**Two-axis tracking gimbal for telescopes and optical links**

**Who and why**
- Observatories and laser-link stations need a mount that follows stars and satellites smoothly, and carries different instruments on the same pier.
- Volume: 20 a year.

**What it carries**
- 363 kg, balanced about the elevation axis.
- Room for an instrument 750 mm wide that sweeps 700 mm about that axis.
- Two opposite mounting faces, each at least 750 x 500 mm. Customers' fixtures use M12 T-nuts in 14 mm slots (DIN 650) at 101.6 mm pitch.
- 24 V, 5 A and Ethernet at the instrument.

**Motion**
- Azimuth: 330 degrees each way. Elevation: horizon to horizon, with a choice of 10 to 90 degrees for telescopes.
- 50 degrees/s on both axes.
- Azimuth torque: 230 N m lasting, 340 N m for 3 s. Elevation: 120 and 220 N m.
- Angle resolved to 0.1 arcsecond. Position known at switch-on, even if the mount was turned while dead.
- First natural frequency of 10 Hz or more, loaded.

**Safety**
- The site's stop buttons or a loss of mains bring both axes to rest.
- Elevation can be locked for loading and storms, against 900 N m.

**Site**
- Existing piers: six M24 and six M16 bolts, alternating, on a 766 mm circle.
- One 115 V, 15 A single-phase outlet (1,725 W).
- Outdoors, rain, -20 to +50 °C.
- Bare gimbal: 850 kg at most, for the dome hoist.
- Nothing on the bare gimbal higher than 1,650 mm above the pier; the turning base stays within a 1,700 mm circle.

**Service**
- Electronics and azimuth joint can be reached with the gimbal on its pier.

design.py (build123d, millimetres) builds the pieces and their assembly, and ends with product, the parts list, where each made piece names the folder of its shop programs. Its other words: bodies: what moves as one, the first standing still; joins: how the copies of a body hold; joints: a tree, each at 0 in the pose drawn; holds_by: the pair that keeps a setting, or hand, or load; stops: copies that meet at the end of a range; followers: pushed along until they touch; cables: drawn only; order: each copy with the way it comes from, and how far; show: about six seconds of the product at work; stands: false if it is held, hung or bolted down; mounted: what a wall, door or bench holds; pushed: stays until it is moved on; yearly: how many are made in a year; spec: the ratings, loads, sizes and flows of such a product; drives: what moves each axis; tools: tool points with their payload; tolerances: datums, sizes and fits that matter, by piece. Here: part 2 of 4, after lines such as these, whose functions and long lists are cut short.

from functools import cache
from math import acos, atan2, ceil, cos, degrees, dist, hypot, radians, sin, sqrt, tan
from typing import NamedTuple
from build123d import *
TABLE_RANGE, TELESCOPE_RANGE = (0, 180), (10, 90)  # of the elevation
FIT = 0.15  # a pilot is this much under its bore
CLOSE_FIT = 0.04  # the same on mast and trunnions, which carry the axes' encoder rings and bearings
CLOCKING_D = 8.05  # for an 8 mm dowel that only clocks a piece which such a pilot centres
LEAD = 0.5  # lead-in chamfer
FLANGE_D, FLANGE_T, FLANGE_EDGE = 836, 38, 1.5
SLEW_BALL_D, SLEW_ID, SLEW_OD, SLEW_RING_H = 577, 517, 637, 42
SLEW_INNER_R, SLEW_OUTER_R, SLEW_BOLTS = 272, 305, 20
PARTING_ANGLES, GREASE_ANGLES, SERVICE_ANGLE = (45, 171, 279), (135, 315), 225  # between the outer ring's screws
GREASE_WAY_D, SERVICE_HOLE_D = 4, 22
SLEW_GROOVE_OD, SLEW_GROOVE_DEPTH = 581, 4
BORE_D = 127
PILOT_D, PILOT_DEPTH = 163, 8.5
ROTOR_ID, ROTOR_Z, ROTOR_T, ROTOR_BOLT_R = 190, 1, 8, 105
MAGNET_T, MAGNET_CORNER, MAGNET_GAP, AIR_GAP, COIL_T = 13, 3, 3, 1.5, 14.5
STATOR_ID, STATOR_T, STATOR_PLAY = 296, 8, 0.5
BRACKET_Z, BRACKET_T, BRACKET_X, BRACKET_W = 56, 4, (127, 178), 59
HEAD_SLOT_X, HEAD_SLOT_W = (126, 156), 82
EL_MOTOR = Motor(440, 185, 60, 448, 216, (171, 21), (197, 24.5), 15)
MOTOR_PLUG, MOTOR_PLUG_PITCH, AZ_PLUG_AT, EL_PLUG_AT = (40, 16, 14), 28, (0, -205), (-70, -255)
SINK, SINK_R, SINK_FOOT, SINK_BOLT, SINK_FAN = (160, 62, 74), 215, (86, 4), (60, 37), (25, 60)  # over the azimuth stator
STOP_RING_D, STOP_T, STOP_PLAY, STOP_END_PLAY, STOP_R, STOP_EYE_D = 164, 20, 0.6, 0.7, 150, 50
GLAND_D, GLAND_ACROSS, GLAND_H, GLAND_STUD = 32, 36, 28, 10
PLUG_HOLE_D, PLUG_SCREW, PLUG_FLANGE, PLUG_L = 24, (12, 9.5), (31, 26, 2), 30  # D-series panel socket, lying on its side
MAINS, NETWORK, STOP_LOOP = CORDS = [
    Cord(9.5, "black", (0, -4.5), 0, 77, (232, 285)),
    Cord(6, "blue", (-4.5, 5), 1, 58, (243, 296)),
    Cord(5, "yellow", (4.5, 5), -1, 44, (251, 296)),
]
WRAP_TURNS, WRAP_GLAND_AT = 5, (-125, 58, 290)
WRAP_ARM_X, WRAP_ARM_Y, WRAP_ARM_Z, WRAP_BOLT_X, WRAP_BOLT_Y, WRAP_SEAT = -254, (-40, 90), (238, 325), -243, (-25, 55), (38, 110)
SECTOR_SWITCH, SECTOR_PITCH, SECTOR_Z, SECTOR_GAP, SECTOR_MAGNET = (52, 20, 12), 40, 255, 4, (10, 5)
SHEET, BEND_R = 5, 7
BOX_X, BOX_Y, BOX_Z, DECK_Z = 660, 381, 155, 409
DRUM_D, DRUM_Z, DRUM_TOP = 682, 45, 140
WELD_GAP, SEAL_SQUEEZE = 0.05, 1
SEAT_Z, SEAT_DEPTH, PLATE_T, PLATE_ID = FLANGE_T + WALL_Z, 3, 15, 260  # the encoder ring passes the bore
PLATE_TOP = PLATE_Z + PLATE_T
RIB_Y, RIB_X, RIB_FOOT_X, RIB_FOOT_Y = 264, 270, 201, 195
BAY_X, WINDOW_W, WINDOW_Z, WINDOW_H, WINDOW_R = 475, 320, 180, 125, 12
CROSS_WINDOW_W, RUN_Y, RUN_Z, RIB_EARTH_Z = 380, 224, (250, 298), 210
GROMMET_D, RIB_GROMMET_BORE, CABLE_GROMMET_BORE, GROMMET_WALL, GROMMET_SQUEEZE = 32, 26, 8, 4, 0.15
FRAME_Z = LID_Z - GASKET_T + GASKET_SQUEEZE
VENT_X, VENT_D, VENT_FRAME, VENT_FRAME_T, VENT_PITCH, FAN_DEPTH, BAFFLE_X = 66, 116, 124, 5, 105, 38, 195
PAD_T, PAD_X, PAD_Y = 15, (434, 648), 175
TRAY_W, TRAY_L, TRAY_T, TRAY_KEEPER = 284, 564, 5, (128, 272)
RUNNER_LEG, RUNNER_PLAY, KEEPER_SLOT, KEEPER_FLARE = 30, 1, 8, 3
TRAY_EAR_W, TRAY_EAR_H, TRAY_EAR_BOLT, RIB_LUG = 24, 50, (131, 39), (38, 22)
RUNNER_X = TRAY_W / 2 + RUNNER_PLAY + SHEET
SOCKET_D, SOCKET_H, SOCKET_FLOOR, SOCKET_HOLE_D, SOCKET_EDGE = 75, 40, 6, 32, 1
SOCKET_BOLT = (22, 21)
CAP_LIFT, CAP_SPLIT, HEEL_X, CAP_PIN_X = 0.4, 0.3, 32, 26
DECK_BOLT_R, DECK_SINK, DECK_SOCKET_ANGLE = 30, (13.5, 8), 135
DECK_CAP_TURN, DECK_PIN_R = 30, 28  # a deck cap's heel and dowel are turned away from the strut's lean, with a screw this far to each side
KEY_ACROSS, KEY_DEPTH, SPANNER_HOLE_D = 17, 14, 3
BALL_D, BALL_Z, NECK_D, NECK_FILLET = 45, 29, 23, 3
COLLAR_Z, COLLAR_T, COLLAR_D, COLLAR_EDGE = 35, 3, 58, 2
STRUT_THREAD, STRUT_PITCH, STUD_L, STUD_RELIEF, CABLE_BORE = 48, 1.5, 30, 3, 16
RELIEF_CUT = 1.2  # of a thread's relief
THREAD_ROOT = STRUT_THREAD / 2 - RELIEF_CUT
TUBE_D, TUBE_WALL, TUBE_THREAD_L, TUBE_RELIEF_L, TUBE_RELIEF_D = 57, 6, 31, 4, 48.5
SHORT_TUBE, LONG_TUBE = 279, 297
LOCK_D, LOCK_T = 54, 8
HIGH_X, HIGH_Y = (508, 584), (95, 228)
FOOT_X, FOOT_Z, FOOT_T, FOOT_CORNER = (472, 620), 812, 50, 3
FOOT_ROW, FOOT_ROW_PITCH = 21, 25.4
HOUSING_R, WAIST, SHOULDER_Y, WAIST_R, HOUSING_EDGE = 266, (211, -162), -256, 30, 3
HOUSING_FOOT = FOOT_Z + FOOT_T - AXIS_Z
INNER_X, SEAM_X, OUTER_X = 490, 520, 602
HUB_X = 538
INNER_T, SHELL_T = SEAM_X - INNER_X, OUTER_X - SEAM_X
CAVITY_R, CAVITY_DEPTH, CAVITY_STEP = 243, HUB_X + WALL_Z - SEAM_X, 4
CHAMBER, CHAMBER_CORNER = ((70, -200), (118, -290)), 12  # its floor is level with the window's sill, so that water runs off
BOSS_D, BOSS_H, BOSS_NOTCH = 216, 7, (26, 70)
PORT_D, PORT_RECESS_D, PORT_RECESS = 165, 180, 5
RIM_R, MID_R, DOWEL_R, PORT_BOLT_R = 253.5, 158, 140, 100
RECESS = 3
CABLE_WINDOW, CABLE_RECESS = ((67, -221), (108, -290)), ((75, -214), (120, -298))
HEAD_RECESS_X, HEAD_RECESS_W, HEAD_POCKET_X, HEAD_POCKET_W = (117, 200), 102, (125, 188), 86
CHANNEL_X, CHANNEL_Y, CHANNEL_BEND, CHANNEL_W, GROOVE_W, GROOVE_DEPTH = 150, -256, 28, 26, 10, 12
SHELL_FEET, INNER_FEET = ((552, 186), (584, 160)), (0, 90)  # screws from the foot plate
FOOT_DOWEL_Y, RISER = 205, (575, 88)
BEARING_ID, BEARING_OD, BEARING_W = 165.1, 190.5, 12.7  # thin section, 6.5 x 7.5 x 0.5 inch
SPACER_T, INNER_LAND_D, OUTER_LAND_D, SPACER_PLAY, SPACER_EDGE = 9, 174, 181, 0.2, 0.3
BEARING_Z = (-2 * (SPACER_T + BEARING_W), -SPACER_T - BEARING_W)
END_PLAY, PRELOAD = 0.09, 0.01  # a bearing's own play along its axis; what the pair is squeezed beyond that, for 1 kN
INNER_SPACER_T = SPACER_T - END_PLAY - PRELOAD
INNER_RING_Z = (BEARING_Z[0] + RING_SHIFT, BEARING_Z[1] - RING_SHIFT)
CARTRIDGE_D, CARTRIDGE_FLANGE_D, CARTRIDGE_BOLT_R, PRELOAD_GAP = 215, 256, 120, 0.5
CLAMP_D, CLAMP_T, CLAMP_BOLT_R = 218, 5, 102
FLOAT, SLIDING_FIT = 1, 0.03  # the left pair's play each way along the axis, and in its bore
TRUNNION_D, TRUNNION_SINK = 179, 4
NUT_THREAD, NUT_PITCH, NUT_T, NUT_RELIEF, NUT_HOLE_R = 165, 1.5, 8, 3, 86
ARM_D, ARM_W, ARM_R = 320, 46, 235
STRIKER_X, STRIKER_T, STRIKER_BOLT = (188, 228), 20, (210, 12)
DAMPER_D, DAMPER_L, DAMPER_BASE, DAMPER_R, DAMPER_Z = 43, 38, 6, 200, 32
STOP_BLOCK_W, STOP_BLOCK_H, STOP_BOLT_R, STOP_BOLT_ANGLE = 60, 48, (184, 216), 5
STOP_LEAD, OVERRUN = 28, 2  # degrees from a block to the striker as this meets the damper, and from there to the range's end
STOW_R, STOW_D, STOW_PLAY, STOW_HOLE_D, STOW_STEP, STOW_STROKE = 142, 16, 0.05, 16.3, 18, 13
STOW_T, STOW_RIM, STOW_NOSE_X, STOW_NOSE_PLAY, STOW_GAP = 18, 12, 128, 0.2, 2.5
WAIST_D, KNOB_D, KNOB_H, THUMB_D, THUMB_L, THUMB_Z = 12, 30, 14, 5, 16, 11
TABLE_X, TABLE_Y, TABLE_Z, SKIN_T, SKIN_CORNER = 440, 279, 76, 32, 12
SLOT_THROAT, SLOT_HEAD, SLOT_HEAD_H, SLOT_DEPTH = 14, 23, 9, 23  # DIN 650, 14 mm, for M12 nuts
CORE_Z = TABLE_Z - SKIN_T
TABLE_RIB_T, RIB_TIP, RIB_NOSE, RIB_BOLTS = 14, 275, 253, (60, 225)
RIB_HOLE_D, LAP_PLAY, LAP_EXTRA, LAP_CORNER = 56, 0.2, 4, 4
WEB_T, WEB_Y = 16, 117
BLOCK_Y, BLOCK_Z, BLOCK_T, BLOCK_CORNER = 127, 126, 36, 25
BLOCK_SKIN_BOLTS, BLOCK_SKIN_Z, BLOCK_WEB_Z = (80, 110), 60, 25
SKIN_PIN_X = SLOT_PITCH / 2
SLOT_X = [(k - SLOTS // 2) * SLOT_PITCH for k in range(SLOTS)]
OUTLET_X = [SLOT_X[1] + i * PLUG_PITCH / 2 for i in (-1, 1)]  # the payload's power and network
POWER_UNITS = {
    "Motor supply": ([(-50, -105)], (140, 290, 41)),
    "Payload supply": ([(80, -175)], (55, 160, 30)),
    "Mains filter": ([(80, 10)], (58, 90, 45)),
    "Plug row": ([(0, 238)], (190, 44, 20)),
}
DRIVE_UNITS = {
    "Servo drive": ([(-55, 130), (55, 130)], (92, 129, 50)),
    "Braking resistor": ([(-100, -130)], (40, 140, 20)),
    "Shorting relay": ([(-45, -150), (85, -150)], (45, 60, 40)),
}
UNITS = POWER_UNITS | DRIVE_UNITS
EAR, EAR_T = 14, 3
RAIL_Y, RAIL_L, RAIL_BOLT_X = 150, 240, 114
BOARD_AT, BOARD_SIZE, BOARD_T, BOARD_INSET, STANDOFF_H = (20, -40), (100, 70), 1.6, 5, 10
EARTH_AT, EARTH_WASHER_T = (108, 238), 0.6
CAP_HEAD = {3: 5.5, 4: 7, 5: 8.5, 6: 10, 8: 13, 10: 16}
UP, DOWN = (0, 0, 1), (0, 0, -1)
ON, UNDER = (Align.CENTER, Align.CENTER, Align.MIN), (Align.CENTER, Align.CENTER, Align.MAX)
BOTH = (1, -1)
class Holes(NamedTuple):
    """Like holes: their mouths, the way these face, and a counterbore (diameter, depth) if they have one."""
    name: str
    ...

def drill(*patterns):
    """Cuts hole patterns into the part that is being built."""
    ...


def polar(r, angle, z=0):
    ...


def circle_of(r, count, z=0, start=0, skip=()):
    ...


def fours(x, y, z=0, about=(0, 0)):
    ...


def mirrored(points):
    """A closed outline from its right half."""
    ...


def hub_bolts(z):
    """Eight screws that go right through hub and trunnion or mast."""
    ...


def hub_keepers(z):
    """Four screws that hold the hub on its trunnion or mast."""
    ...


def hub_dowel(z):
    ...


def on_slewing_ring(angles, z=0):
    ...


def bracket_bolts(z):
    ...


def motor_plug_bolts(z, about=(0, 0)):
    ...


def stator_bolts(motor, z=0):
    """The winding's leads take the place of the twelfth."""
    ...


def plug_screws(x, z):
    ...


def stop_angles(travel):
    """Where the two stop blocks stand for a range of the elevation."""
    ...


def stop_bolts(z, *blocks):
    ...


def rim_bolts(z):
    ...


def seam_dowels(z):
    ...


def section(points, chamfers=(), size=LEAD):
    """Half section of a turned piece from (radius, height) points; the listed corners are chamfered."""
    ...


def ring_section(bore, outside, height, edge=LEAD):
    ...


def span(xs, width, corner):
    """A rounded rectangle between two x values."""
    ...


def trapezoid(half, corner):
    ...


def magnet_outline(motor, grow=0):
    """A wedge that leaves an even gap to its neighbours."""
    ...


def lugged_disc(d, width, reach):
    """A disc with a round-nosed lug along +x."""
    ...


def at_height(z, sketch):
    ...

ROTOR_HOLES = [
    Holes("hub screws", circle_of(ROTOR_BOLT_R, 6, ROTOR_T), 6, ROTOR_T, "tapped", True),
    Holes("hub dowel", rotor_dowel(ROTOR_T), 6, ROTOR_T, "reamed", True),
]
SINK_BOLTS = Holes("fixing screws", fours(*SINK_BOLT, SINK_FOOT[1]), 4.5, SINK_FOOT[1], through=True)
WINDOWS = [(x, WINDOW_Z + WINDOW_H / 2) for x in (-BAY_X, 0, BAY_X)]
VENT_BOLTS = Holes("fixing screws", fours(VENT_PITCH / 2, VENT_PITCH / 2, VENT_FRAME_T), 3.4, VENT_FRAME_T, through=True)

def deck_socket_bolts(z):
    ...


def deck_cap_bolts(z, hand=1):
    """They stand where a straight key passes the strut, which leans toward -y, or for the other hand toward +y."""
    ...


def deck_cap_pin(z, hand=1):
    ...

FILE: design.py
def make_baffle():
    """Parts the room behind the rear long rib, so that the air has to go through the bays."""
    rib, wall, under, knee = RIB_Y + SHEET / 2, BOX_Y - SHEET, FRAME_Z - SHEET, DRUM_D / 2
    with BuildPart() as baffle:
        with BuildSketch():
            Polygon((rib, DRUM_TOP + 1), (knee, DRUM_TOP + 1), (wall, BOX_Z + SHEET), (wall, under), (rib, under), align=None)
        extrude(amount=SHEET)
    return baffle.part


def arm_bolts(z):
    return [(WRAP_BOLT_X, y, z) for y in WRAP_BOLT_Y]


WRAP_HOLES = [
    WRAP_BOLTS := Holes("fixing screws", arm_bolts(WRAP_ARM_Z[1]), 6.6, SHEET, through=True),
    Holes("cable gland", [WRAP_GLAND_AT], GLAND_D, SHEET, "tapped", True, up=(1, 0, 0)),
    SECTOR_TAPS := Holes("switch screws", [(WRAP_GLAND_AT[0], j * SECTOR_PITCH / 2, SECTOR_Z) for j in BOTH], 4, SHEET, "tapped", True, up=(1, 0, 0)),
]
WRAP_SEAT_HOLES = [Holes("bracket screws", arm_bolts(PAD_T), 6, PAD_T, "tapped", True)]


def make_wrap_bracket():
    """Reaches into the well once the joint is finished. It holds the upper ends of the three coil cords, and the sector switch."""
    x, (foot, top) = WRAP_GLAND_AT[0], WRAP_ARM_Z
    with BuildPart() as bracket:
        with BuildSketch(Plane.XZ.offset(-WRAP_ARM_Y[0])) as fold:
            Polygon((WRAP_ARM_X, top), (WRAP_ARM_X, top - SHEET), (x - SHEET, top - SHEET), (x - SHEET, foot), (x, foot), (x, top), align=None)
            fillet([v for v in fold.vertices() if dist((v.X, v.Y), (x - SHEET, top - SHEET)) < 1e-6], BEND_R)
            fillet([v for v in fold.vertices() if dist((v.X, v.Y), (x, top)) < 1e-6], BEND_R + SHEET)
        extrude(amount=WRAP_ARM_Y[1] - WRAP_ARM_Y[0], dir=(0, 1, 0))
        drill(*WRAP_HOLES)
    return bracket.part


def make_wrap_seat():
    """A ledge on the left cross rib for the wrap bracket."""
    with BuildPart() as seat:
        with Locations((SHEET / 2 - RIB_X, WRAP_ARM_Y[0])):
            Box(*WRAP_SEAT, PAD_T, align=Align.MIN)
        drill(*WRAP_SEAT_HOLES)
    return seat.part


CROSS_RIB_HOLES = [
    RIB_GROMMETS := Holes("cable ways", [(RUN_Y, z, 0) for z in RUN_Z], GROMMET_D, SHEET, through=True, up=DOWN),
    BOX_EARTH := Holes("earth stud", [(RUN_Y, RIB_EARTH_Z, 0)], 5, SHEET, "tapped", True, up=DOWN),
]


def make_cross_rib():
    end = RIB_Y - SHEET / 2
    with BuildPart() as rib:
        with BuildSketch():
            Polygon(*mirrored([(RIB_FOOT_Y, PLATE_TOP), (RIB_FOOT_Y, DRUM_TOP), (end, DRUM_TOP), (end, FRAME_Z - SHEET)]), align=None)
            with Locations(WINDOWS[1]):
                RectangleRounded(CROSS_WINDOW_W, WINDOW_H, WINDOW_R, mode=Mode.SUBTRACT)
        extrude(amount=SHEET)
        drill(*CROSS_RIB_HOLES)
    return rib.part


RUNNER_L = 2 * (BOX_Y - SHEET)
RUNNER_HOLES = [Holes("keeper, at either end", [(RUNNER_X - TRAY_KEEPER[0], j * TRAY_KEEPER[1], SHEET) for j in BOTH], 5, SHEET, "tapped", True)]


def make_tray_runner():
    """Angle bar from wall to wall: a tray slides on its flat leg, and its upright leg guides it."""
    with BuildPart() as runner:
        with BuildSketch(Plane.XZ):
            Polygon((0, 0), (RUNNER_LEG, 0), (RUNNER_LEG, SHEET), (SHEET, SHEET), (SHEET, RUNNER_LEG), (0, RUNNER_LEG), align=None)
        extrude(amount=RUNNER_L / 2, both=True)
        drill(*RUNNER_HOLES)
    return runner.part


def unit_bolts(name, z=0, about=(0, 0)):
    w, length, _ = UNITS[name][1]
    return fours(w / 2 - 8, (length + EAR) / 2, z, about)


def tray_taps(*names):
    return [p for name in names for at in UNITS[name][0] for p in unit_bolts(name, TRAY_T, at)]


def board_bolts(z=0, about=(0, 0)):
    return fours(BOARD_SIZE[0] / 2 - BOARD_INSET, BOARD_SIZE[1] / 2 - BOARD_INSET, z, about)


EAR_Y = RIB_Y + SHEET / 2
EAR_ROOT = EAR_Y - BEND_R - TRAY_T
TRAY_BOLTS = Holes("fixing screws", [(i * TRAY_EAR_BOLT[0], EAR_Y + TRAY_T, TRAY_EAR_BOLT[1]) for i in BOTH], 5.5, TRAY_T, through=True, up=(0, 1, 0))
KEEPERS = [(-i * TRAY_KEEPER[0], -TRAY_KEEPER[1]) for i in BOTH]
POWER_TRAY_HOLES = [
    TRAY_BOLTS,
    Holes("unit screws", [*tray_taps(*POWER_UNITS), *((i * RAIL_BOLT_X, RAIL_Y, TRAY_T) for i in BOTH)], 4, TRAY_T, "tapped", True),
    Holes("earth stud", [(*EARTH_AT, TRAY_T)], 5, TRAY_T, "tapped", True),
]
DRIVE_TRAY_HOLES = [
    TRAY_BOLTS,
    Holes("unit screws", tray_taps(*DRIVE_UNITS), 4, TRAY_T, "tapped", True),
    Holes("board spacers", board_bolts(TRAY_T, BOARD_AT), 3, TRAY_T, "tapped", True),
]


def tray_outline():
    """The flat of a tray, up to the roots of its ears."""
    with BuildSketch() as shape:
        RectangleRounded(TRAY_W, TRAY_L, 6)
        with Locations(*((x, -TRAY_L / 2) for x, _ in KEEPERS)):
            SlotCenterToCenter(TRAY_L - 2 * TRAY_KEEPER[1], KEEPER_SLOT, 90, mode=Mode.SUBTRACT)
            RegularPolygon(KEEPER_SLOT / 2 + KEEPER_FLARE, 4, mode=Mode.SUBTRACT)
        with Locations(*((i * TRAY_W / 2, EAR_ROOT) for i in BOTH)):
            Rectangle(2 * (TRAY_EAR_W + TRAY_T), TRAY_L, align=(Align.CENTER, Align.MIN), mode=Mode.SUBTRACT)
    return shape.sketch


def make_tray(holes):
    """Its far edge slides under two shoulder screws, in flared slots; two ears meet the rear long rib, and their screws face the hatch."""
    with BuildPart() as tray:
        extrude(tray_outline(), TRAY_T)
        for i in BOTH:
            with BuildSketch(Plane.YZ.offset(i * (TRAY_W - TRAY_EAR_W) / 2)) as ear:
                Polygon((EAR_ROOT, 0), (EAR_Y + TRAY_T, 0), (EAR_Y + TRAY_T, TRAY_EAR_H), (EAR_Y, TRAY_EAR_H), (EAR_Y, TRAY_T), (EAR_ROOT, TRAY_T), align=None)
                fillet([v for v in ear.vertices() if dist((v.X, v.Y), (EAR_Y, TRAY_T)) < 1e-6], BEND_R)
                fillet([v for v in ear.vertices() if dist((v.X, v.Y), (EAR_Y + TRAY_T, 0)) < 1e-6], BEND_R + TRAY_T)
            extrude(amount=TRAY_EAR_W / 2, both=True)
        drill(*holes)
    return tray.part


def make_power_tray():
    return make_tray(POWER_TRAY_HOLES)


def make_drive_tray():
    return make_tray(DRIVE_TRAY_HOLES)


def make_interface_board():
    with BuildPart() as board:
        Box(*BOARD_SIZE, BOARD_T, align=ON)
        drill(Holes("spacers", board_bolts(BOARD_T), 3.2, BOARD_T, through=True))
    return board.part


# ================================================================ struts
def ball_end_section():
    """The ball's centre is the origin, and the stud points along +z."""
    r, neck, bore = BALL_D / 2, NECK_D / 2, CABLE_BORE / 2
    seat, stud, root = COLLAR_Z + COLLAR_T, STRUT_THREAD / 2, THREAD_ROOT
    foot, throat = (bore, -sqrt(r * r - bore * bore)), (neck, sqrt(r * r - neck * neck))
    with BuildSketch(Plane.XZ) as half:
        with BuildLine():
            ThreePointArc(foot, (r, 0), throat)
            Polyline(throat, (neck, COLLAR_Z), (COLLAR_D / 2, COLLAR_Z), (COLLAR_D / 2, seat), (root, seat), (root, seat + STUD_RELIEF),
                     (stud, seat + STUD_RELIEF), (stud, seat + STUD_L - stud + root), (root, seat + STUD_L), (bore, seat + STUD_L), foot)
        make_face()
        fillet([v for v in half.vertices() if abs(v.X - neck) < 1e-6], NECK_FILLET)
        fillet([v for v in half.vertices() if dist((v.X, v.Y), (COLLAR_D / 2, COLLAR_Z)) < 1e-6], COLLAR_EDGE)
    return half.sketch


def make_ball_end():
    """Bored through, so that a cable can be drawn through the strut with its RJ45 or M12 plug on; a hexagon key in the ball tightens it in the tube."""
    with BuildPart() as end:
        revolve(ball_end_section(), Axis.Z)
        with BuildSketch(Plane.XY.offset(-BALL_D / 2)):
            RegularPolygon(KEY_ACROSS / 2, 6, major_radius=False)
        extrude(amount=KEY_DEPTH, mode=Mode.SUBTRACT)
    return end.part


def tube_section(length):
    out, bore, thread, relief = TUBE_D / 2, TUBE_D / 2 - TUBE_WALL, STRUT_THREAD / 2, TUBE_RELIEF_D / 2
    mouth = [(thread, 0), (thread, TUBE_THREAD_L), (relief, TUBE_THREAD_L), (relief, TUBE_THREAD_L + TUBE_RELIEF_L), (bore, TUBE_THREAD_L + TUBE_RELIEF_L)]
    return section([(out, 0), (out, length), *((r, length - z) for r, z in mouth), *mouth[::-1]])


def make_tube(length):
    with BuildPart() as tube:
        revolve(tube_section(length), Axis.Z)
    return tube.part


def make_corner_tube():
    return make_tube(SHORT_TUBE)


def make_brace_tube():
    return make_tube(LONG_TUBE)


def lock_ring_section():
    return section([(STRUT_THREAD / 2, 0), (LOCK_D / 2, 0), (LOCK_D / 2, LOCK_T), (STRUT_THREAD / 2, LOCK_T)], (1, 2))


LOCK_HOLES = [Holes("hook spanner", [(0, j * LOCK_D / 2, LOCK_T / 2)], SPANNER_HOLE_D, 4, through=True, up=(0, j, 0)) for j in BOTH]


def make_lock_ring():
    """Locks the upper ball end once the strut's length is set."""
    with BuildPart() as ring:
        revolve(lock_ring_section(), Axis.Z)
        drill(*LOCK_HOLES)
    return ring.part


def socket_section(base=0):
    """The turned blank of a socket, or from a higher base of its cap."""
    r, out = BALL_D / 2, SOCKET_D / 2
    low, mouth = (SOCKET_HOLE_D / 2, BALL_Z - sqrt(r * r - SOCKET_HOLE_D ** 2 / 4)), (sqrt(r * r - (SOCKET_H - BALL_Z) ** 2), SOCKET_H)
    with BuildSketch(Plane.XZ) as half:
        with BuildLine():
            Polyline(low, (low[0], base), (out, base), (out, SOCKET_H - SOCKET_EDGE), (out - SOCKET_EDGE, SOCKET_H), mouth)
            ThreePointArc(mouth, (r, BALL_Z), low)
        make_face()
    return half.sketch


CAP_Z = SOCKET_FLOOR + CAP_LIFT
SOCKET_HOLES = [
    Holes("fixing screws", [(-SOCKET_BOLT[0], j * SOCKET_BOLT[1], 0) for j in BOTH], 8, SOCKET_H, "tapped", True, up=DOWN),
    Holes("cap screws", [(SOCKET_BOLT[0], j * SOCKET_BOLT[1], 0) for j in BOTH], 9, SOCKET_FLOOR, through=True, up=DOWN),
    Holes("cap dowel", [(CAP_PIN_X, 0, 0)], 8, SOCKET_FLOOR, "reamed", True, up=DOWN),
]
CAP_HOLES = [
    Holes("clamp screws", [(SOCKET_BOLT[0], j * SOCKET_BOLT[1], CAP_Z) for j in BOTH], 8, SOCKET_H - CAP_Z, "tapped", True, up=DOWN),
    Holes("dowel", [(CAP_PIN_X, 0, CAP_Z)], 8.1, 10.5, up=DOWN),
]
DECK_SOCKET_HOLES = [
    DECK_SOCKET_BOLTS := Holes("fixing screws", deck_socket_bolts(SOCKET_H), 9, SOCKET_H, through=True, sink=DECK_SINK),
    Holes("cap screws, for either hand", [*deck_cap_bolts(0), deck_cap_bolts(0, -1)[1]], 9, SOCKET_FLOOR, through=True, up=DOWN),
    Holes("cap dowel, for either hand", [deck_cap_pin(0, hand) for hand in BOTH], 8, SOCKET_FLOOR, "reamed", True, up=DOWN),
]


def deck_cap_holes(hand=1):
    return [Holes("clamp screws", deck_cap_bolts(SOCKET_H, hand), 9, SOCKET_H - CAP_Z, through=True, sink=DECK_SINK),
            Holes("dowel", [deck_cap_pin(SOCKET_H, hand)], 8.2, SOCKET_H - CAP_Z, through=True)]


def make_seat(holes):
    """Floor and one half of the ball seat; the cap is the half toward +x."""
    with BuildPart() as socket:
        revolve(socket_section(), Axis.Z)
        with Locations((0, 0, SOCKET_FLOOR)):
            Box(SOCKET_D, 2 * SOCKET_D, SOCKET_H, align=(Align.MIN, Align.CENTER, Align.MIN), mode=Mode.SUBTRACT)
        drill(*holes)
    return socket.part


def make_cap(holes, heel_turn=0):
    """A strap clamp: it stands on its heel, a dowel takes the ball's thrust, and two screws, at 25 N m, draw its lip down on the ball."""
    with BuildPart() as cap:
        revolve(socket_section(SOCKET_FLOOR), Axis.Z)
        split(bisect_by=Plane.YZ.offset(CAP_SPLIT))
        Box(2 * HEEL_X, 2 * SOCKET_D, CAP_Z, (0, 0, heel_turn), ON, Mode.SUBTRACT)
        drill(*holes)
    return cap.part


def make_socket():
    """Hangs under a foot plate, through which its screws come."""
    return make_seat(SOCKET_HOLES)


def make_socket_cap():
    return make_cap(CAP_HOLES)


def make_deck_socket():
    """Stands on a deck and is screwed down from above, before its strut is laid in."""
    return make_seat(DECK_SOCKET_HOLES)


def make_deck_socket_cap():
    """Its screws close it with 280 N m about the heel, which holds 10 kN of pull in the strut; the stow pin's rating gives 3.7 kN, and a stop at full speed 5."""
    return make_cap(deck_cap_holes(), DECK_CAP_TURN)


def make_mirrored_deck_socket_cap():
    with BuildPart() as cap:
        add(make_deck_socket_cap())
        mirror(about=Plane.XZ, mode=Mode.REPLACE)
    return cap.part


# ================================================================ foot plates and housings
FOOT_MID = sum(FOOT_X) / 2
HIGH_SOCKETS = [(HIGH_X[1], HIGH_Y[0]), (HIGH_X[0], HIGH_Y[1]), (HIGH_X[1], HIGH_Y[1])]
INNER_FOOT_X = (INNER_X + SEAM_X) / 2
SHELL_FOOT_XY = [(x, j * y) for x, y in SHELL_FEET for j in BOTH]
INNER_FOOT_XY = [(INNER_FOOT_X, y) for y in (-INNER_FEET[1], *INNER_FEET)]
FOOT_DOWELS = [(INNER_FOOT_X, j * FOOT_DOWEL_Y) for j in BOTH]  # in the face plate, so that the shell slides off with the table in place
FOOT_HOLES = [
    FOOT_SOCKET_BOLTS := Holes("socket screws", [p for x, y in HIGH_SOCKETS for j in BOTH for p in fours(*SOCKET_BOLT, FOOT_T, (x - FOOT_MID, j * y))],
                               9, FOOT_T, through=True, sink=(14, 12)),
    Holes("cable ways", [(HIGH_X[1] - FOOT_MID, j * HIGH_Y[0], FOOT_T) for j in BOTH], SOCKET_HOLE_D, FOOT_T, through=True),
    Holes("housing dowels", [(x - FOOT_MID, y, FOOT_T) for x, y in FOOT_DOWELS], 8, 12, "reamed"),
    FOOT_BOLTS := Holes("housing screws", [(x - FOOT_MID, y, 0) for x, y in SHELL_FOOT_XY + INNER_FOOT_XY], 11, FOOT_T, through=True, sink=(18, 20), up=DOWN),
    *(Holes("accessory row", [(FOOT_X[1] - FOOT_MID, (k - FOOT_ROW // 2) * FOOT_ROW_PITCH, FOOT_T / 2) for k in range(first, FOOT_ROW, 2)], d, 5, "tapped", up=(1, 0, 0))
      for first, d in enumerate((6, 4))),
]


def foot_outline():
    with BuildSketch() as shape:
        RectangleRounded(FOOT_X[1] - FOOT_X[0], 2 * HOUSING_R, FOOT_CORNER)
    return shape.sketch


def make_foot_plate():
    with BuildPart() as foot:
        extrude(foot_outline(), FOOT_T)
        drill(*FOOT_HOLES)
    return foot.part


def keyhole():
    """Outline of a housing about the elevation axis."""
    with BuildSketch() as shape:
        Circle(HOUSING_R)
        Polygon(*mirrored([(HOUSING_R, HOUSING_FOOT), (HOUSING_R, SHOULDER_Y), (WAIST[0] - 11, WAIST[1] + 19)]), align=None)
        fillet([v for v in shape.vertices() if SHOULDER_Y - 1 < v.Y < WAIST[1] / 2], WAIST_R)
    return shape.sketch


def rounded_edges(part, face):
    """The edges of a housing's outer face, without the one that stands on the foot plate."""
    return [e for e in part.faces().sort_by(Axis.Z)[face].outer_wire().edges() if e.center().Y > HOUSING_FOOT + 1]


INNER_HOLES = [
    RIM_BOLTS := Holes("shell screws", rim_bolts(0), 6.6, INNER_T, through=True, sink=(10.5, 8), up=DOWN),
    Holes("accessory holes", circle_of(MID_R, 12, INNER_T), 6, INNER_T, "tapped", True),
    Holes("stop block screws", stop_bolts(INNER_T, *stop_angles(TABLE_RANGE), *stop_angles(TELESCOPE_RANGE)), 10, 20, "tapped"),
    Holes("alignment holes", circle_of(DOWEL_R, 2, INNER_T, 90), 8, INNER_T, "reamed", True),
    Holes("cartridge screws", circle_of(CARTRIDGE_BOLT_R, 8, INNER_T, 22.5), 6, 14, "tapped"),
    Holes("motor plug screws", motor_plug_bolts(INNER_T, EL_PLUG_AT), 4, 13, "tapped"),
    Holes("shell dowels", seam_dowels(INNER_T), 8, 12, "reamed"),
    Holes("foot screws", [(y, HOUSING_FOOT, x - INNER_X) for x, y in INNER_FOOT_XY], 10, 23, "tapped", up=(0, -1, 0)),
    Holes("foot dowels", [(y, HOUSING_FOOT, x - INNER_X) for x, y in FOOT_DOWELS], 8, 10, "reamed", up=(0, -1, 0)),
]


def make_face_plate():
    """The housing's inner plate, which carries the bearings; z runs outward along the axis."""
    with BuildPart() as plate:
        extrude(keyhole(), INNER_T)
        fillet(rounded_edges(plate, 0), HOUSING_EDGE)
        Cylinder(CARTRIDGE_D / 2, INNER_T, align=ON, mode=Mode.SUBTRACT)
        drill(*INNER_HOLES)
    return plate.part


SHELL_WALL = SHELL_T - CAVITY_DEPTH
POCKET_Z = HUB_X + BRACKET_Z - SEAM_X
SHELL_HOLES = [
    Holes("instrument holes", [*rim_bolts(SHELL_T), *circle_of(DOWEL_R, 2, SHELL_T, 90)], 10, 12, "tapped"),
    Holes("stator screws", stator_bolts(EL_MOTOR, SHELL_T), 6, SHELL_WALL, "tapped", True),
    Holes("accessory holes", circle_of(MID_R, 12, SHELL_T, skip=(0,)), 6, 12, "tapped"),
    Holes("port holes", circle_of(PORT_BOLT_R, 6, SHELL_T), 6, 12, "tapped"),
    Holes("cover holes", [*circle_of(RIM_R, 12, SHELL_T, 15, skip=(255, 285)), *((i * 37, -198, SHELL_T) for i in BOTH)], 4, 8, "tapped"),
    Holes("bracket screws", bracket_bolts(POCKET_Z), 4, 8, "tapped"),
    Holes("face plate screws", rim_bolts(0), 6, 16, "tapped", up=DOWN),
    Holes("face plate dowels", seam_dowels(0), 8, 10, "reamed", up=DOWN),
    Holes("foot screws", [(y, HOUSING_FOOT, x - SEAM_X) for x, y in SHELL_FOOT_XY], 10, 23, "tapped", up=(0, -1, 0)),
    Holes("cable risers", [(j * RISER[1], HOUSING_FOOT, RISER[0] - SEAM_X) for j in BOTH], CABLE_BORE, CHAMBER[1][1] - HOUSING_FOOT, through=True, up=(0, -1, 0)),
]


def shell_cavity(radius):
    """The motor room with the cable chamber under it."""
    with BuildSketch() as shape:
        Circle(radius)
        add(trapezoid(CHAMBER, CHAMBER_CORNER))
    return shape.sketch


def boss_outline():
    """The notch lets the payload's cables past the hub into the trunnion."""
    with BuildSketch() as shape:
        Circle(BOSS_D / 2)
        with Locations((0, -PORT_RECESS_D / 2)):
            RectangleRounded(*BOSS_NOTCH, 11, mode=Mode.SUBTRACT)
    return shape.sketch


def channel(width):
    """The way of the read head's cable, from its window down to the cable window."""
    with BuildSketch() as shape:
        with BuildLine() as way:
            FilletPolyline((CHANNEL_X, -HEAD_POCKET_W / 2 + 6), (CHANNEL_X, CHANNEL_Y), (CABLE_WINDOW[0][0], CHANNEL_Y), radius=CHANNEL_BEND)
        SlotArc(way.wire(), width)
    return shape.sketch


def cover_recess():
    with BuildSketch() as shape:
        add(span(HEAD_RECESS_X, HEAD_RECESS_W, 8))
        add(trapezoid(CABLE_RECESS, 8))
        add(channel(CHANNEL_W))
    return shape.sketch


def make_housing():
    """The shell that holds the stator; z runs outward along the axis from the seam. Its instrument holes take the puller that lets it on and off against the magnets."""
    with BuildPart() as shell:
        extrude(keyhole(), SHELL_T)
        fillet(rounded_edges(shell, -1), HOUSING_EDGE)
        extrude(shell_cavity(CAVITY_R), CAVITY_DEPTH - CAVITY_STEP, mode=Mode.SUBTRACT)
        extrude(shell_cavity(EL_MOTOR.stator_d / 2 + STATOR_PLAY), CAVITY_DEPTH, mode=Mode.SUBTRACT)
        extrude(at_height(CAVITY_DEPTH, boss_outline()), -BOSS_H)
        with Locations((0, 0, SHELL_T)):
            CounterBoreHole(PORT_D / 2, PORT_RECESS_D / 2, PORT_RECESS)
        extrude(at_height(SHELL_T, cover_recess()), -RECESS, mode=Mode.SUBTRACT)
        extrude(at_height(SHELL_T, channel(GROOVE_W)), -GROOVE_DEPTH, mode=Mode.SUBTRACT)
        extrude(at_height(SHELL_T, span(HEAD_POCKET_X, HEAD_POCKET_W, 4)), POCKET_Z - SHELL_T, mode=Mode.SUBTRACT)
        extrude(at_height(SHELL_T, span(HEAD_SLOT_X, HEAD_SLOT_W, 4)), -SHELL_WALL, mode=Mode.SUBTRACT)
        extrude(at_height(SHELL_T, trapezoid(CABLE_WINDOW, 6)), -SHELL_WALL, mode=Mode.SUBTRACT)
        drill(*SHELL_HOLES)
    return shell.part


CARTRIDGE_SEAT = HUB_X + BEARING_Z[0] - INNER_X


def cartridge_height(play):
    """Without play the clamp ring bears on the outer rings; with play it stands on the cartridge."""
    return HUB_X - SPACER_T - INNER_X + (play or -PRELOAD_GAP)


def cartridge_holes(play):
    top = cartridge_height(play)
    return [Holes("fixing screws", circle_of(CARTRIDGE_BOLT_R, 8, top, 22.5), 6.6, top - INNER_T, through=True), Holes("clamp ring screws", circle_of(CLAMP_BOLT_R, 8, top), 5, 10, "tapped")]


def cartridge_bore(play):
    return BEARING_OD + (SLIDING_FIT if play else 0)


def cartridge_section(play):
    body, top, seat, bore = (CARTRIDGE_D - FIT) / 2, cartridge_height(play), CARTRIDGE_SEAT - play, cartridge_bore(play) / 2
    return section([(OUTER_LAND_D / 2, 0), (body, 0), (body, INNER_T), (CARTRIDGE_FLANGE_D / 2, INNER_T), (CARTRIDGE_FLANGE_D / 2, top),
                    (bore, top), (bore, seat), (OUTER_LAND_D / 2, seat)], (0, 1, 4, 5))


def make_cartridge(play):
    """Steel seat for a pair of sealed thin-section bearings; its lip shields them round the trunnion."""
    with BuildPart() as cartridge:
        revolve(cartridge_section(play), Axis.Z)
        drill(*cartridge_holes(play))
    return cartridge.part


def make_bearing_cartridge():
    """Holds the right pair fast, and with it the air gap and the encoder."""
    return make_cartridge(0)


def make_floating_cartridge():
    """The left pair slides in its greased bore, and takes up the table's length and its growth with heat."""
    return make_cartridge(FLOAT)


CLAMP_HOLES = [CLAMP_BOLTS := Holes("fixing screws", circle_of(CLAMP_BOLT_R, 8, CLAMP_T), 5.5, CLAMP_T, through=True)]


def make_clamp_ring():
    with BuildPart() as ring:
        with BuildSketch():
            Circle(CLAMP_D / 2)
            Circle(OUTER_LAND_D / 2, mode=Mode.SUBTRACT)
        extrude(amount=CLAMP_T)
        drill(*CLAMP_HOLES)
    return ring.part


def inner_spacer_section():
    return ring_section(BEARING_ID + SPACER_PLAY, INNER_LAND_D, INNER_SPACER_T, SPACER_EDGE)


def outer_spacer_section():
    return ring_section(OUTER_LAND_D, BEARING_OD - SPACER_PLAY, SPACER_T, SPACER_EDGE)


def make_inner_spacer():
    """Shorter than the outer spacer, so that the ring nut takes up both bearings' play and preloads the pair back to back; ground to suit the play measured on its pair."""
    with BuildPart() as spacer:
        revolve(inner_spacer_section(), Axis.Z)
    return spacer.part


def make_outer_spacer():
    with BuildPart() as spacer:
        revolve(outer_spacer_section(), Axis.Z)
    return spacer.part


TRUNNION_X = TABLE_X + BLOCK_T - TRUNNION_SINK
TRUNNION_L, TRUNNION_SEAT = HUB_X + PILOT_DEPTH - TRUNNION_X, HUB_X + INNER_RING_Z[0] - TRUNNION_X
JOURNAL_END, THREAD_END = HUB_X - SPACER_T - 1 - TRUNNION_X, HUB_X - LEAD - TRUNNION_X
TRUNNION_HOLES = [
    Holes("through screws", hub_bolts(TRUNNION_L), 9, TRUNNION_L, through=True),
    Holes("keeper screws", hub_keepers(TRUNNION_L), 8, 16, "tapped"),
    Holes("hub dowel", hub_dowel(TRUNNION_L), 8, 11, "reamed"),
    Holes("table dowel", hub_dowel(0), 8, 11, "reamed", up=DOWN),
]


def trunnion_section():
    collar, tip, crest, root = (TRUNNION_D - CLOSE_FIT) / 2, (PILOT_D - CLOSE_FIT) / 2, NUT_THREAD / 2, NUT_THREAD / 2 - RELIEF_CUT
    return section([(BORE_D / 2, 0), (collar, 0), (collar, TRUNNION_SEAT - 1), (INNER_LAND_D / 2, TRUNNION_SEAT - 1), (INNER_LAND_D / 2, TRUNNION_SEAT),
                    (BEARING_ID / 2, TRUNNION_SEAT), (BEARING_ID / 2, JOURNAL_END), (root, JOURNAL_END), (root, JOURNAL_END + NUT_RELIEF), (crest, JOURNAL_END + NUT_RELIEF),
                    (crest, THREAD_END - crest + tip), (tip, THREAD_END), (tip, TRUNNION_L), (BORE_D / 2, TRUNNION_L)], (0, 1, 12, 13))


def make_trunnion():
    with BuildPart() as trunnion:
        revolve(trunnion_section(), Axis.Z)
        drill(*TRUNNION_HOLES)
    return trunnion.part


NUT_HOLES = [Holes("pin spanner", circle_of(NUT_HOLE_R, 4, NUT_T), SPANNER_HOLE_D, 4)]


def ring_nut_section():
    bore, nose, out = NUT_THREAD / 2, INNER_LAND_D / 2, TRUNNION_D / 2
    return section([(bore, 0), (nose, 0), (nose, 1), (out, 1), (out, NUT_T), (bore, NUT_T)], (4,))


def make_ring_nut():
    """Clamps a pair's inner rings, so that the table's screws don't; set with thread lock."""
    with BuildPart() as nut:
        revolve(ring_nut_section(), Axis.Z)
        drill(*NUT_HOLES)
    return nut.part


def striker_bolts(z):
    return [(STRIKER_BOLT[0], j * STRIKER_BOLT[1], z) for j in BOTH]

ARM_HOLES = [
    *ROTOR_HOLES,
    Holes("stow pin", [polar(STOW_R, -a, ROTOR_T) for a in range(TABLE_RANGE[0], TABLE_RANGE[1] + 1, STOW_STEP)], STOW_HOLE_D, ROTOR_T, through=True),
    STRIKER_BOLTS := Holes("striker screws", striker_bolts(0), 10.5, ROTOR_T, through=True, up=DOWN),
]


def make_stop_arm():
    """Takes the magnet ring's place on the undriven side. Its lug carries the striker, and its ring of holes takes the stow pin."""
    with BuildPart() as arm:
        extrude(lugged_disc(ARM_D, ARM_W, ARM_R), ROTOR_T)
        Cylinder((ROTOR_ID + STOP_PLAY) / 2, ROTOR_T, align=ON, mode=Mode.SUBTRACT)
        drill(*ARM_HOLES)
    return arm.part


STRIKER_HOLES = [Holes("fixing screws", striker_bolts(STRIKER_T), 10, STRIKER_T, "tapped", True)]


def make_striker():
    """A wedge whose flanks meet the dampers squarely. Each damper takes 112 J with 12 kN; the loaded table has 30 J at full speed."""
    flank = [(x, (x * sin(radians(STOP_LEAD)) - STOP_BLOCK_W / 2 - DAMPER_L) / cos(radians(STOP_LEAD))) for x in STRIKER_X]
    with BuildPart() as striker:
        with BuildSketch() as shape:
            Polygon(*((x, -y) for x, y in flank), *flank[::-1], align=None)
            fillet(shape.vertices(), 2)
        extrude(amount=STRIKER_T)
        drill(*STRIKER_HOLES)
    return striker.part


STOP_BLOCK_HOLES = [
    STOP_BLOCK_BOLTS := Holes("fixing screws", stop_bolts(STOP_BLOCK_H, 0), 10.5, STOP_BLOCK_H, through=True),
    *(Holes("damper", [(DAMPER_R, j * STOP_BLOCK_W / 2, DAMPER_Z)], 8, 17, "tapped", up=(0, j, 0)) for j in BOTH),
]


def make_stop_block():
    """Carries a damper on either side. The face plate has seats for the bare table's range, as fitted, and for a telescope's."""
    with BuildPart() as block:
        with Locations((DAMPER_R, 0)):
            Box(STOP_BLOCK_W, STOP_BLOCK_W, STOP_BLOCK_H, align=ON)
        drill(*STOP_BLOCK_HOLES)
    return block.part


STOW_NOSE = OUTER_X - (HUB_X + ROTOR_Z + ROTOR_T + STOW_GAP)
STOW_BOLT_AT = [polar(MID_R, -30, STOW_T), polar(EL_MOTOR.bolt_r, 0, STOW_T), polar(MID_R, 30, STOW_T)]
STOW_EDGE = STOW_BOLT_AT[0][0] - STOW_RIM
STOW_HOLES = [
    STOW_BOLTS := Holes("fixing screws", STOW_BOLT_AT, 6.6, STOW_T, through=True, sink=(11, 7)),
    Holes("stow pin", [(STOW_R, 0, STOW_T)], STOW_D, STOW_T + STOW_NOSE, "reamed", True),
    Holes("thumb screw", [(STOW_EDGE, 0, THUMB_Z)], THUMB_D, STOW_R - STOW_D / 2 - STOW_EDGE + 1, "tapped", True, up=(-1, 0, 0)),
]


def stow_flange():
    with BuildSketch() as shape:
        Polygon(*(p[:2] for p in STOW_BOLT_AT), align=None)
        offset(amount=STOW_RIM)
    return shape.sketch


def stow_nose():
    return span((STOW_NOSE_X, HEAD_SLOT_X[1] - STOW_NOSE_PLAY), HEAD_SLOT_W - 2 * STOW_NOSE_PLAY, 4)


def make_stow_block():
    """Shuts the read head's window on the side without an encoder; its nose bears in that window and guides the stow pin to the stop arm."""
    with BuildPart() as block:
        extrude(stow_flange(), STOW_T)
        extrude(stow_nose(), -STOW_NOSE)
        drill(*STOW_HOLES)
    return block.part


WAIST_Z = (THUMB_Z - THUMB_D / 2, THUMB_Z + THUMB_D / 2 + STOW_STROKE)
STOW_TIP, KNOB_Z = LEAD - STOW_NOSE, STOW_T + STOW_STROKE + LEAD


def stow_pin_section():
    """Drawn back; heights count from the housing's outer face."""
    shank, waist, knob, top = (STOW_D - STOW_PLAY) / 2, WAIST_D / 2, KNOB_D / 2, KNOB_Z + KNOB_H
    return section([(0, STOW_TIP), (shank, STOW_TIP), (shank, WAIST_Z[0]), (waist, WAIST_Z[0]), (waist, WAIST_Z[1]), (shank, WAIST_Z[1]), (shank, KNOB_Z),
                    (knob, KNOB_Z), (knob, top), (0, top)], (1, 7, 8), 1.5)


def make_stow_pin():
    """Locks the table for loading, balancing and storms; it bears 900 N m. The thumb screw in its waist keeps it captive, and clamps it in or out."""
    with BuildPart() as pin:
        revolve(stow_pin_section(), Axis.Z)
    return pin.part


# ================================================================ table
RIB_X_ALL, WEB_BOLT_X = SLOT_X[::2], SLOT_X[1::2]
RIB_BOLT_Y = [j * y for y in RIB_BOLTS for j in BOTH]
SKIN_FLOOR = SKIN_T - SLOT_DEPTH
SKIN_HOLES = [
    SKIN_BOLTS := Holes("rib and web screws", [*((x, y, SKIN_FLOOR) for x in RIB_X_ALL for y in RIB_BOLT_Y), *((x, j * WEB_Y, SKIN_FLOOR) for x in WEB_BOLT_X for j in BOTH)],
                        6.6, SKIN_FLOOR, through=True, sink=(12, 3.5)),
    SKIN_PINS := Holes("web dowels", [(SKIN_PIN_X, j * WEB_Y, 0) for j in BOTH], 8, 11, "reamed", up=DOWN),
    *(Holes("end block screws", [(i * TABLE_X, j * y, BLOCK_SKIN_Z - CORE_Z) for y in BLOCK_SKIN_BOLTS for j in BOTH], 8, 15, "tapped", up=(i, 0, 0)) for i in BOTH),
]


def skin_outline():
    with BuildSketch() as shape:
        RectangleRounded(2 * TABLE_X, 2 * TABLE_Y, SKIN_CORNER)
    return shape.sketch


def make_table_skin():
    """Its screws lie in the floors of the T-slots."""
    with BuildPart() as skin:
        extrude(skin_outline(), SKIN_T)
        with BuildSketch(Plane.XZ):
            with Locations(*((x, SKIN_FLOOR) for x in SLOT_X)):
                Rectangle(SLOT_HEAD, SLOT_HEAD_H, align=(Align.CENTER, Align.MIN))
                Rectangle(SLOT_THROAT, SLOT_DEPTH, align=(Align.CENTER, Align.MIN))
        extrude(amount=TABLE_Y, both=True, mode=Mode.SUBTRACT)
        drill(*SKIN_HOLES)
    return skin.part


def lap(width):
    """Half-lap notch, open toward +y."""
    with BuildSketch() as shape:
        with Locations((0, -LAP_EXTRA)):
            RectangleRounded(width + LAP_PLAY, 2 * CORE_Z, LAP_CORNER, align=(Align.CENTER, Align.MIN))
    return shape.sketch


def table_rib_outline():
    with BuildSketch() as shape:
        with BuildLine():
            Polyline((RIB_TIP, CORE_Z - LEAD), (RIB_TIP, CORE_Z), (-RIB_TIP, CORE_Z), (-RIB_TIP, CORE_Z - LEAD))
            ThreePointArc((-RIB_TIP, CORE_Z - LEAD), (-RIB_NOSE, 0), (-RIB_TIP, LEAD - CORE_Z))
            Polyline((-RIB_TIP, LEAD - CORE_Z), (-RIB_TIP, -CORE_Z), (RIB_TIP, -CORE_Z), (RIB_TIP, LEAD - CORE_Z))
            ThreePointArc((RIB_TIP, LEAD - CORE_Z), (RIB_NOSE, 0), (RIB_TIP, CORE_Z - LEAD))
        make_face()
        with Locations((WEB_Y, 0), (-WEB_Y, 0)):
            add(lap(WEB_T), mode=Mode.SUBTRACT)
    return shape.sketch


TABLE_RIB_HOLES = [Holes("skin screws", [(y, j * CORE_Z, TABLE_RIB_T / 2) for y in RIB_BOLT_Y], 6, 13, "tapped", up=(0, j, 0)) for j in BOTH]


def make_table_rib():
    with BuildPart() as rib:
        extrude(table_rib_outline(), TABLE_RIB_T)
        Cylinder(RIB_HOLE_D / 2, TABLE_RIB_T, align=ON, mode=Mode.SUBTRACT)  # for the payload's cables
        drill(*TABLE_RIB_HOLES)
    return rib.part


def table_web_outline():
    with BuildSketch() as shape:
        Rectangle(2 * TABLE_X, 2 * CORE_Z)
        with Locations(*((x, 0) for x in RIB_X_ALL)):
            add(lap(TABLE_RIB_T), mode=Mode.SUBTRACT)
    return shape.sketch


TABLE_WEB_HOLES = [
    *(Holes("skin screws", [(x, j * CORE_Z, WEB_T / 2) for x in WEB_BOLT_X], 6, 13, "tapped", up=(0, j, 0)) for j in BOTH),
    *(Holes("skin dowel", [(SKIN_PIN_X, j * CORE_Z, WEB_T / 2)], 8, 10, "reamed", up=(0, j, 0)) for j in BOTH),
    *(Holes("end block screws", [(i * TABLE_X, j * BLOCK_WEB_Z, WEB_T / 2) for j in BOTH], 8, 15, "tapped", up=(i, 0, 0)) for i in BOTH),
    *(Holes("end block dowel", [(i * TABLE_X, 0, WEB_T / 2)], 8, 11, "reamed", up=(i, 0, 0)) for i in BOTH),
]


def make_table_web():
    with BuildPart() as web:
        extrude(table_web_outline(), WEB_T)
        drill(*TABLE_WEB_HOLES)
    return web.part


OUTLET_HOLES = [
    Holes("sockets", [(x, 0, WEB_T) for x in OUTLET_X], PLUG_HOLE_D, WEB_T, through=True),
    OUTLET_TAPS := Holes("socket screws", [p for x in OUTLET_X for p in plug_screws(x, WEB_T)], 3, 8, "tapped"),
]


def make_rear_web():
    """Carries the payload's sockets, in the shelter of the skins."""
    with BuildPart() as web:
        add(make_table_web())
        drill(*OUTLET_HOLES)
    return web.part


BLOCK_HOLES = [
    BLOCK_BOLTS := Holes("table screws", [*(p for y in BLOCK_SKIN_BOLTS for p in fours(y, BLOCK_SKIN_Z, BLOCK_T)), *fours(WEB_Y, BLOCK_WEB_Z, BLOCK_T)], 9, BLOCK_T, through=True, sink=(14, 9)),
    Holes("trunnion screws", hub_bolts(BLOCK_T - TRUNNION_SINK), 8, 21, "tapped"),
    Holes("trunnion dowel", hub_dowel(BLOCK_T - TRUNNION_SINK), CLOCKING_D, 10, "reamed"),
    Holes("web dowels", [(i * WEB_Y, 0, 0) for i in BOTH], 8, 10, "reamed", up=DOWN),
]


def block_outline():
    with BuildSketch() as shape:
        RectangleRounded(2 * BLOCK_Y, 2 * BLOCK_Z, BLOCK_CORNER)
    return shape.sketch


def make_end_block():
    """Both blocks' trunnion seats are finished last, in one setting of the dowelled and screwed table, in line and parallel within 0.02; the blocks then stay on."""
    with BuildPart() as block:
        extrude(block_outline(), BLOCK_T)
        with Locations((0, 0, BLOCK_T)):
            CounterBoreHole(BORE_D / 2, TRUNNION_D / 2, TRUNNION_SINK)
        drill(*BLOCK_HOLES)
    return block.part


# ================================================================ bought parts
@cache
def cap_screw(d, length):
    """ISO 4762."""
    head = CAP_HEAD[d] / 2
    with BuildPart() as screw:
        revolve(section([(0, -length), (d / 2, -length), (d / 2, 0), (head, 0), (head, d), (0, d)], (1, 4), d / 12), Axis.Z)
        with BuildSketch(Plane.XY.offset(d)):
            RegularPolygon(0.4 * d, 6, major_radius=False)
        extrude(amount=-0.55 * d, mode=Mode.SUBTRACT)
    return screw.part


@cache
def button_screw(d, length):
    """ISO 7380."""
    head, high = {5: 9.5, 6: 10.5}[d] / 2, 0.55 * d
    with BuildPart() as screw:
        revolve(section([(0, -length), (d / 2, -length), (d / 2, 0), (head, 0), (head, 0.15 * high), (0.88 * head, 0.45 * high), (0.42 * head, high), (0, high)], (1,)), Axis.Z)
        with BuildSketch(Plane.XY.offset(high)):
            RegularPolygon(0.3 * d, 6, major_radius=False)
        extrude(amount=-0.6 * high, mode=Mode.SUBTRACT)
    return screw.part


@cache
def dowel(d, length):
    """ISO 2338."""
    with BuildPart() as pin:
        revolve(section([(0, 0), (d / 2, 0), (d / 2, length), (0, length)], (1, 2), d / 10), Axis.Z)
    return pin.part


def make_pull_dowel():
    """ISO 8735, 8 m6 x 40; the thread in its end takes a puller."""
    with BuildPart() as pin:
        add(dowel(8.01, SOCKET_H))
        drill(Holes("puller", [(0, 0, SOCKET_H)], 5, 8))
    return pin.part


def make_diamond_pin():
    """Its shank is a press fit in aluminium; its head is relieved along x, the way to the round dowel of its pair."""
    d, shank, length, tight = 8, 10, 20, 0.04
    with BuildPart() as pin:
        add(dowel(d + tight, shank))
        with BuildSketch(Plane.XY.offset(shank)):
            Circle(d / 2)
            Polygon(*mirrored([(1, -d / 2), (3, 0), (1, d / 2)]), align=None, mode=Mode.INTERSECT)
        extrude(amount=length - shank)
    return pin.part


def hexagon(across, height, bore):
    with BuildPart() as nut:
        with BuildSketch():
            RegularPolygon(across / 2, 6, major_radius=False)
            Circle(bore / 2, mode=Mode.SUBTRACT)
        extrude(amount=height)
    return nut.part


def make_thumb_screw():
    """DIN 653."""
    with BuildPart() as screw:
        revolve(section([(0, -THUMB_L), (THUMB_D / 2, -THUMB_L), (THUMB_D / 2, 0), (10, 0), (10, 4), (0, 4)], (1, 3, 4), 0.4), Axis.Z)
    return screw.part


def make_keeper():
    """DIN 923, M5 with a shoulder of 7 x 6; the shoulder stands on z = 0."""
    with BuildPart() as screw:
        revolve(section([(0, -7), (2.5, -7), (2.5, 0), (3.5, 0), (3.5, 6), (5.5, 6), (5.5, 8.7), (0, 8.7)], (1, 6)), Axis.Z)
        with Locations((0, 0, 8.7)):
            Box(1.2, 12, 1.3, align=UNDER, mode=Mode.SUBTRACT)
    return screw.part


def sleeve(bore, outside, height, edge=LEAD):
    with BuildPart() as ring:
        revolve(ring_section(bore, outside, height, edge), Axis.Z)
    return ring.part


def make_gland():
    """Body, cap and insert are split, and close round cords that have their plugs on."""
    neck, cap = GLAND_D / 2, GLAND_ACROSS / 2
    with BuildPart() as gland:
        add(hexagon(GLAND_ACROSS, 5, GLAND_D / 2))
        revolve(section([(0, -GLAND_STUD), (neck, -GLAND_STUD), (neck, 7), (cap, 7), (cap, GLAND_H - 5), (neck - 2, GLAND_H), (0, GLAND_H)]), Axis.Z)
        drill(*(Holes("cord", [(*cord.seat, GLAND_H)], cord.d, GLAND_H + GLAND_STUD) for cord in CORDS))
    return gland.part


def make_grommet(hole, bore, length):
    """A slit rubber bush, drawn free; its hole squeezes its wall. Its collar stands on z = 0 and closes round the cable."""
    wall = min(GROMMET_WALL, (hole - bore) / 2)
    inside, out = hole / 2 - wall, hole / 2 + GROMMET_SQUEEZE * wall
    with BuildPart() as grommet:
        revolve(section([(inside, -length), (out, -length), (out, 0), (inside, 0)], (1,)), Axis.Z)
        revolve(section([(bore / 2, 0), (out + 2, 0), (out + 2, 3), (bore / 2, 3)], (2,)), Axis.Z)
    return grommet.part


def make_damper():
    """A hollow barrel, screwed on through its base."""
    r, end, mouth = DAMPER_D / 2, DAMPER_D / 2 - 6, 8
    with BuildPart() as damper:
        with BuildSketch(Plane.XZ):
            with BuildLine():
                ThreePointArc((end, 0), (r, DAMPER_L / 2), (end, DAMPER_L))
                Polyline((end, DAMPER_L), (mouth, DAMPER_L), (mouth, DAMPER_BASE), (4.2, DAMPER_BASE), (4.2, 0), (end, 0))
            make_face()
        revolve(axis=Axis.Z)
    return damper.part


def fan_opening(d):
    """The ring that a fan's blades sweep, with two struts to its hub."""
    with BuildSketch() as shape:
        Circle(d / 2)
        Circle(d / 5, mode=Mode.SUBTRACT)
        Rectangle(d, 4, mode=Mode.SUBTRACT)
    return shape.sketch


def make_heat_sink():
    """A block of hollow fins with a fan on one end, set on the bearing plate with thermal paste."""
    (length, w, h), (deep, side), fin_pitch = SINK, SINK_FAN, 7
    with BuildPart() as sink:
        Box(length, w, h, align=ON)
        Box(length, *SINK_FOOT, align=ON)
        with BuildSketch(Plane.YZ):
            with Locations((0, h - side / 2 - 2)):
                with GridLocations(fin_pitch, 0, 8, 1):
                    Rectangle(fin_pitch - 2, side - 2)
        extrude(amount=length / 2, both=True, mode=Mode.SUBTRACT)
        with BuildSketch(Plane.YZ.offset(length / 2)):
            with Locations((0, h - side / 2 - 2)):
                Rectangle(side, side)
                add(fan_opening(side - 3), mode=Mode.SUBTRACT)
        extrude(amount=deep)
        drill(SINK_BOLTS)
    return sink.part


def make_vent(fan):
    """A louvred filter frame; a fan's duct reaches through the hatch."""
    louvres = VENT_PITCH - 9
    with BuildPart() as vent:
        extrude(span((-VENT_FRAME / 2, VENT_FRAME / 2), VENT_FRAME, 5), VENT_FRAME_T)
        Box(VENT_FRAME - 6, louvres, 2 * VENT_FRAME_T, align=ON)
        with GridLocations(0, louvres / 8, 1, 8):
            Box(VENT_FRAME - 14, louvres / 8 - 3, 2 * VENT_FRAME_T, align=ON, mode=Mode.SUBTRACT)
        if fan:
            with BuildSketch():
                Circle(VENT_D / 2 - 1)
                add(fan_opening(VENT_D - 6), mode=Mode.SUBTRACT)
            extrude(amount=-FAN_DEPTH)
        drill(VENT_BOLTS)
    return vent.part


def make_board_spacer():
    with BuildPart() as spacer:
        add(hexagon(5.5, STANDOFF_H, 3))
        Cylinder(2, 2, align=ON)
        Cylinder(1.5, TRAY_T, align=UNDER)
    return spacer.part


def race(inner, seat, land, ball, width, level, end_play=0.04):
    """Section of a four-point bearing's ring."""
    way, play = (1, 0) if inner else (-1, end_play / 2)
    ridge = ball / 2 + play
    pitch = land + way * ball / 5
    return section([(seat, 0), (land, 0), (land, level - ridge), (pitch, level - ridge), (pitch + ridge, level), (pitch, level + ridge), (land, level + ridge),
                    (land, width), (seat, width)], (0, 8), 1)


def make_bearing_ring(inner):
    pitch, ball = (BEARING_ID + BEARING_OD) / 4, 6.35
    with BuildPart() as ring:
        revolve(race(inner, (BEARING_ID if inner else BEARING_OD) / 2, pitch - (1 if inner else -1) * ball / 5, ball, BEARING_W, BEARING_W / 2, END_PLAY), Axis.Z)
    return ring.part


SLEW_Z = (FLANGE_T - SLEW_GROOVE_DEPTH, SEAT_Z - SLEW_RING_H)
SLEW_INNER_BOLTS = Holes("flange screws", circle_of(SLEW_INNER_R, SLEW_BOLTS, SLEW_RING_H), 11, SLEW_RING_H, through=True, sink=(18, 11))
SLEW_TAPS = Holes("box screws", circle_of(SLEW_OUTER_R, SLEW_BOLTS, SLEW_RING_H), 10, 25, "tapped")


def make_slewing_ring(inner):
    """Both rings are screwed from above. Two grease ways lead from the outer ring's top face to the balls."""
    ball, level = 15, SLEW_RING_H / 2 + (SLEW_Z[1] - SLEW_Z[0]) / 2 * (1 if inner else -1)
    grease = [Holes("grease ways", on_slewing_ring(GREASE_ANGLES, SLEW_RING_H), GREASE_WAY_D, SLEW_RING_H - level + GREASE_WAY_D),
              *(Holes("grease way", on_slewing_ring([a], level), GREASE_WAY_D - 1, SLEW_OUTER_R - SLEW_BALL_D / 2, up=polar(1, a)) for a in GREASE_ANGLES)]
    with BuildPart() as ring:
        revolve(race(inner, (SLEW_ID if inner else SLEW_OD) / 2, SLEW_BALL_D / 2 - (1 if inner else -1) * ball / 5, ball, SLEW_RING_H, level), Axis.Z)
        drill(*([SLEW_INNER_BOLTS] if inner else [SLEW_TAPS, *grease]))
    return ring.part


def make_grease_nipple():
    """DIN 71412 A, M6; its hexagon stands on z = 0."""
    with BuildPart() as nipple:
        add(hexagon(7, 3, 2))
        revolve(section([(1, -5.5), (3, -5.5), (3, 3), (2.2, 5), (3.25, 7.5), (2.2, 10), (1, 10)]), Axis.Z)
    return nipple.part


def make_sector_switch():
    """A latching reed contact: the magnet closes it as it passes one way and opens it as it passes the other, with or without power."""
    with BuildPart() as switch:
        Box(*SECTOR_SWITCH, align=ON)
        fillet(switch.edges().filter_by(Axis.Z), 2)
        drill(Holes("screws", [(i * SECTOR_PITCH / 2, 0, SECTOR_SWITCH[2]) for i in BOTH], 4.5, SECTOR_SWITCH[2], through=True, sink=(8, 5)))
    return switch.part


def make_sector_magnet():
    with BuildPart() as magnet:
        Cylinder(SECTOR_MAGNET[0] / 2, SECTOR_MAGNET[1], align=UNDER)
    return magnet.part


def make_drum_seal():
    """Its leg is bonded inside the drum. Its thin, greased lip slants outward and is drawn free; the flange bends it up, with 0.02 N a millimetre and 5 N m of drag."""
    out, inside, gap, lip, root = DRUM_D / 2 - LEAD, DRUM_D / 2 - SHEET, DRUM_Z - FLANGE_T, 0.7, DRUM_D / 2 - SHEET - 4
    with BuildPart() as seal:
        revolve(section([(out, gap), (inside, gap), (inside, gap + 8), (root - 2, gap + 8), (root - 2, gap - 2.4), (out - 0.4, -SEAL_SQUEEZE), (out, lip - SEAL_SQUEEZE),
                         (root, gap - 2.2), (root, gap - 1.5), (out, gap - 1.5)]), Axis.Z)
    return seal.part


def make_magnet(motor):
    with BuildPart() as magnet:
        extrude(Pos(-motor.magnet_r, 0) * magnet_outline(motor), MAGNET_T)
    return magnet.part
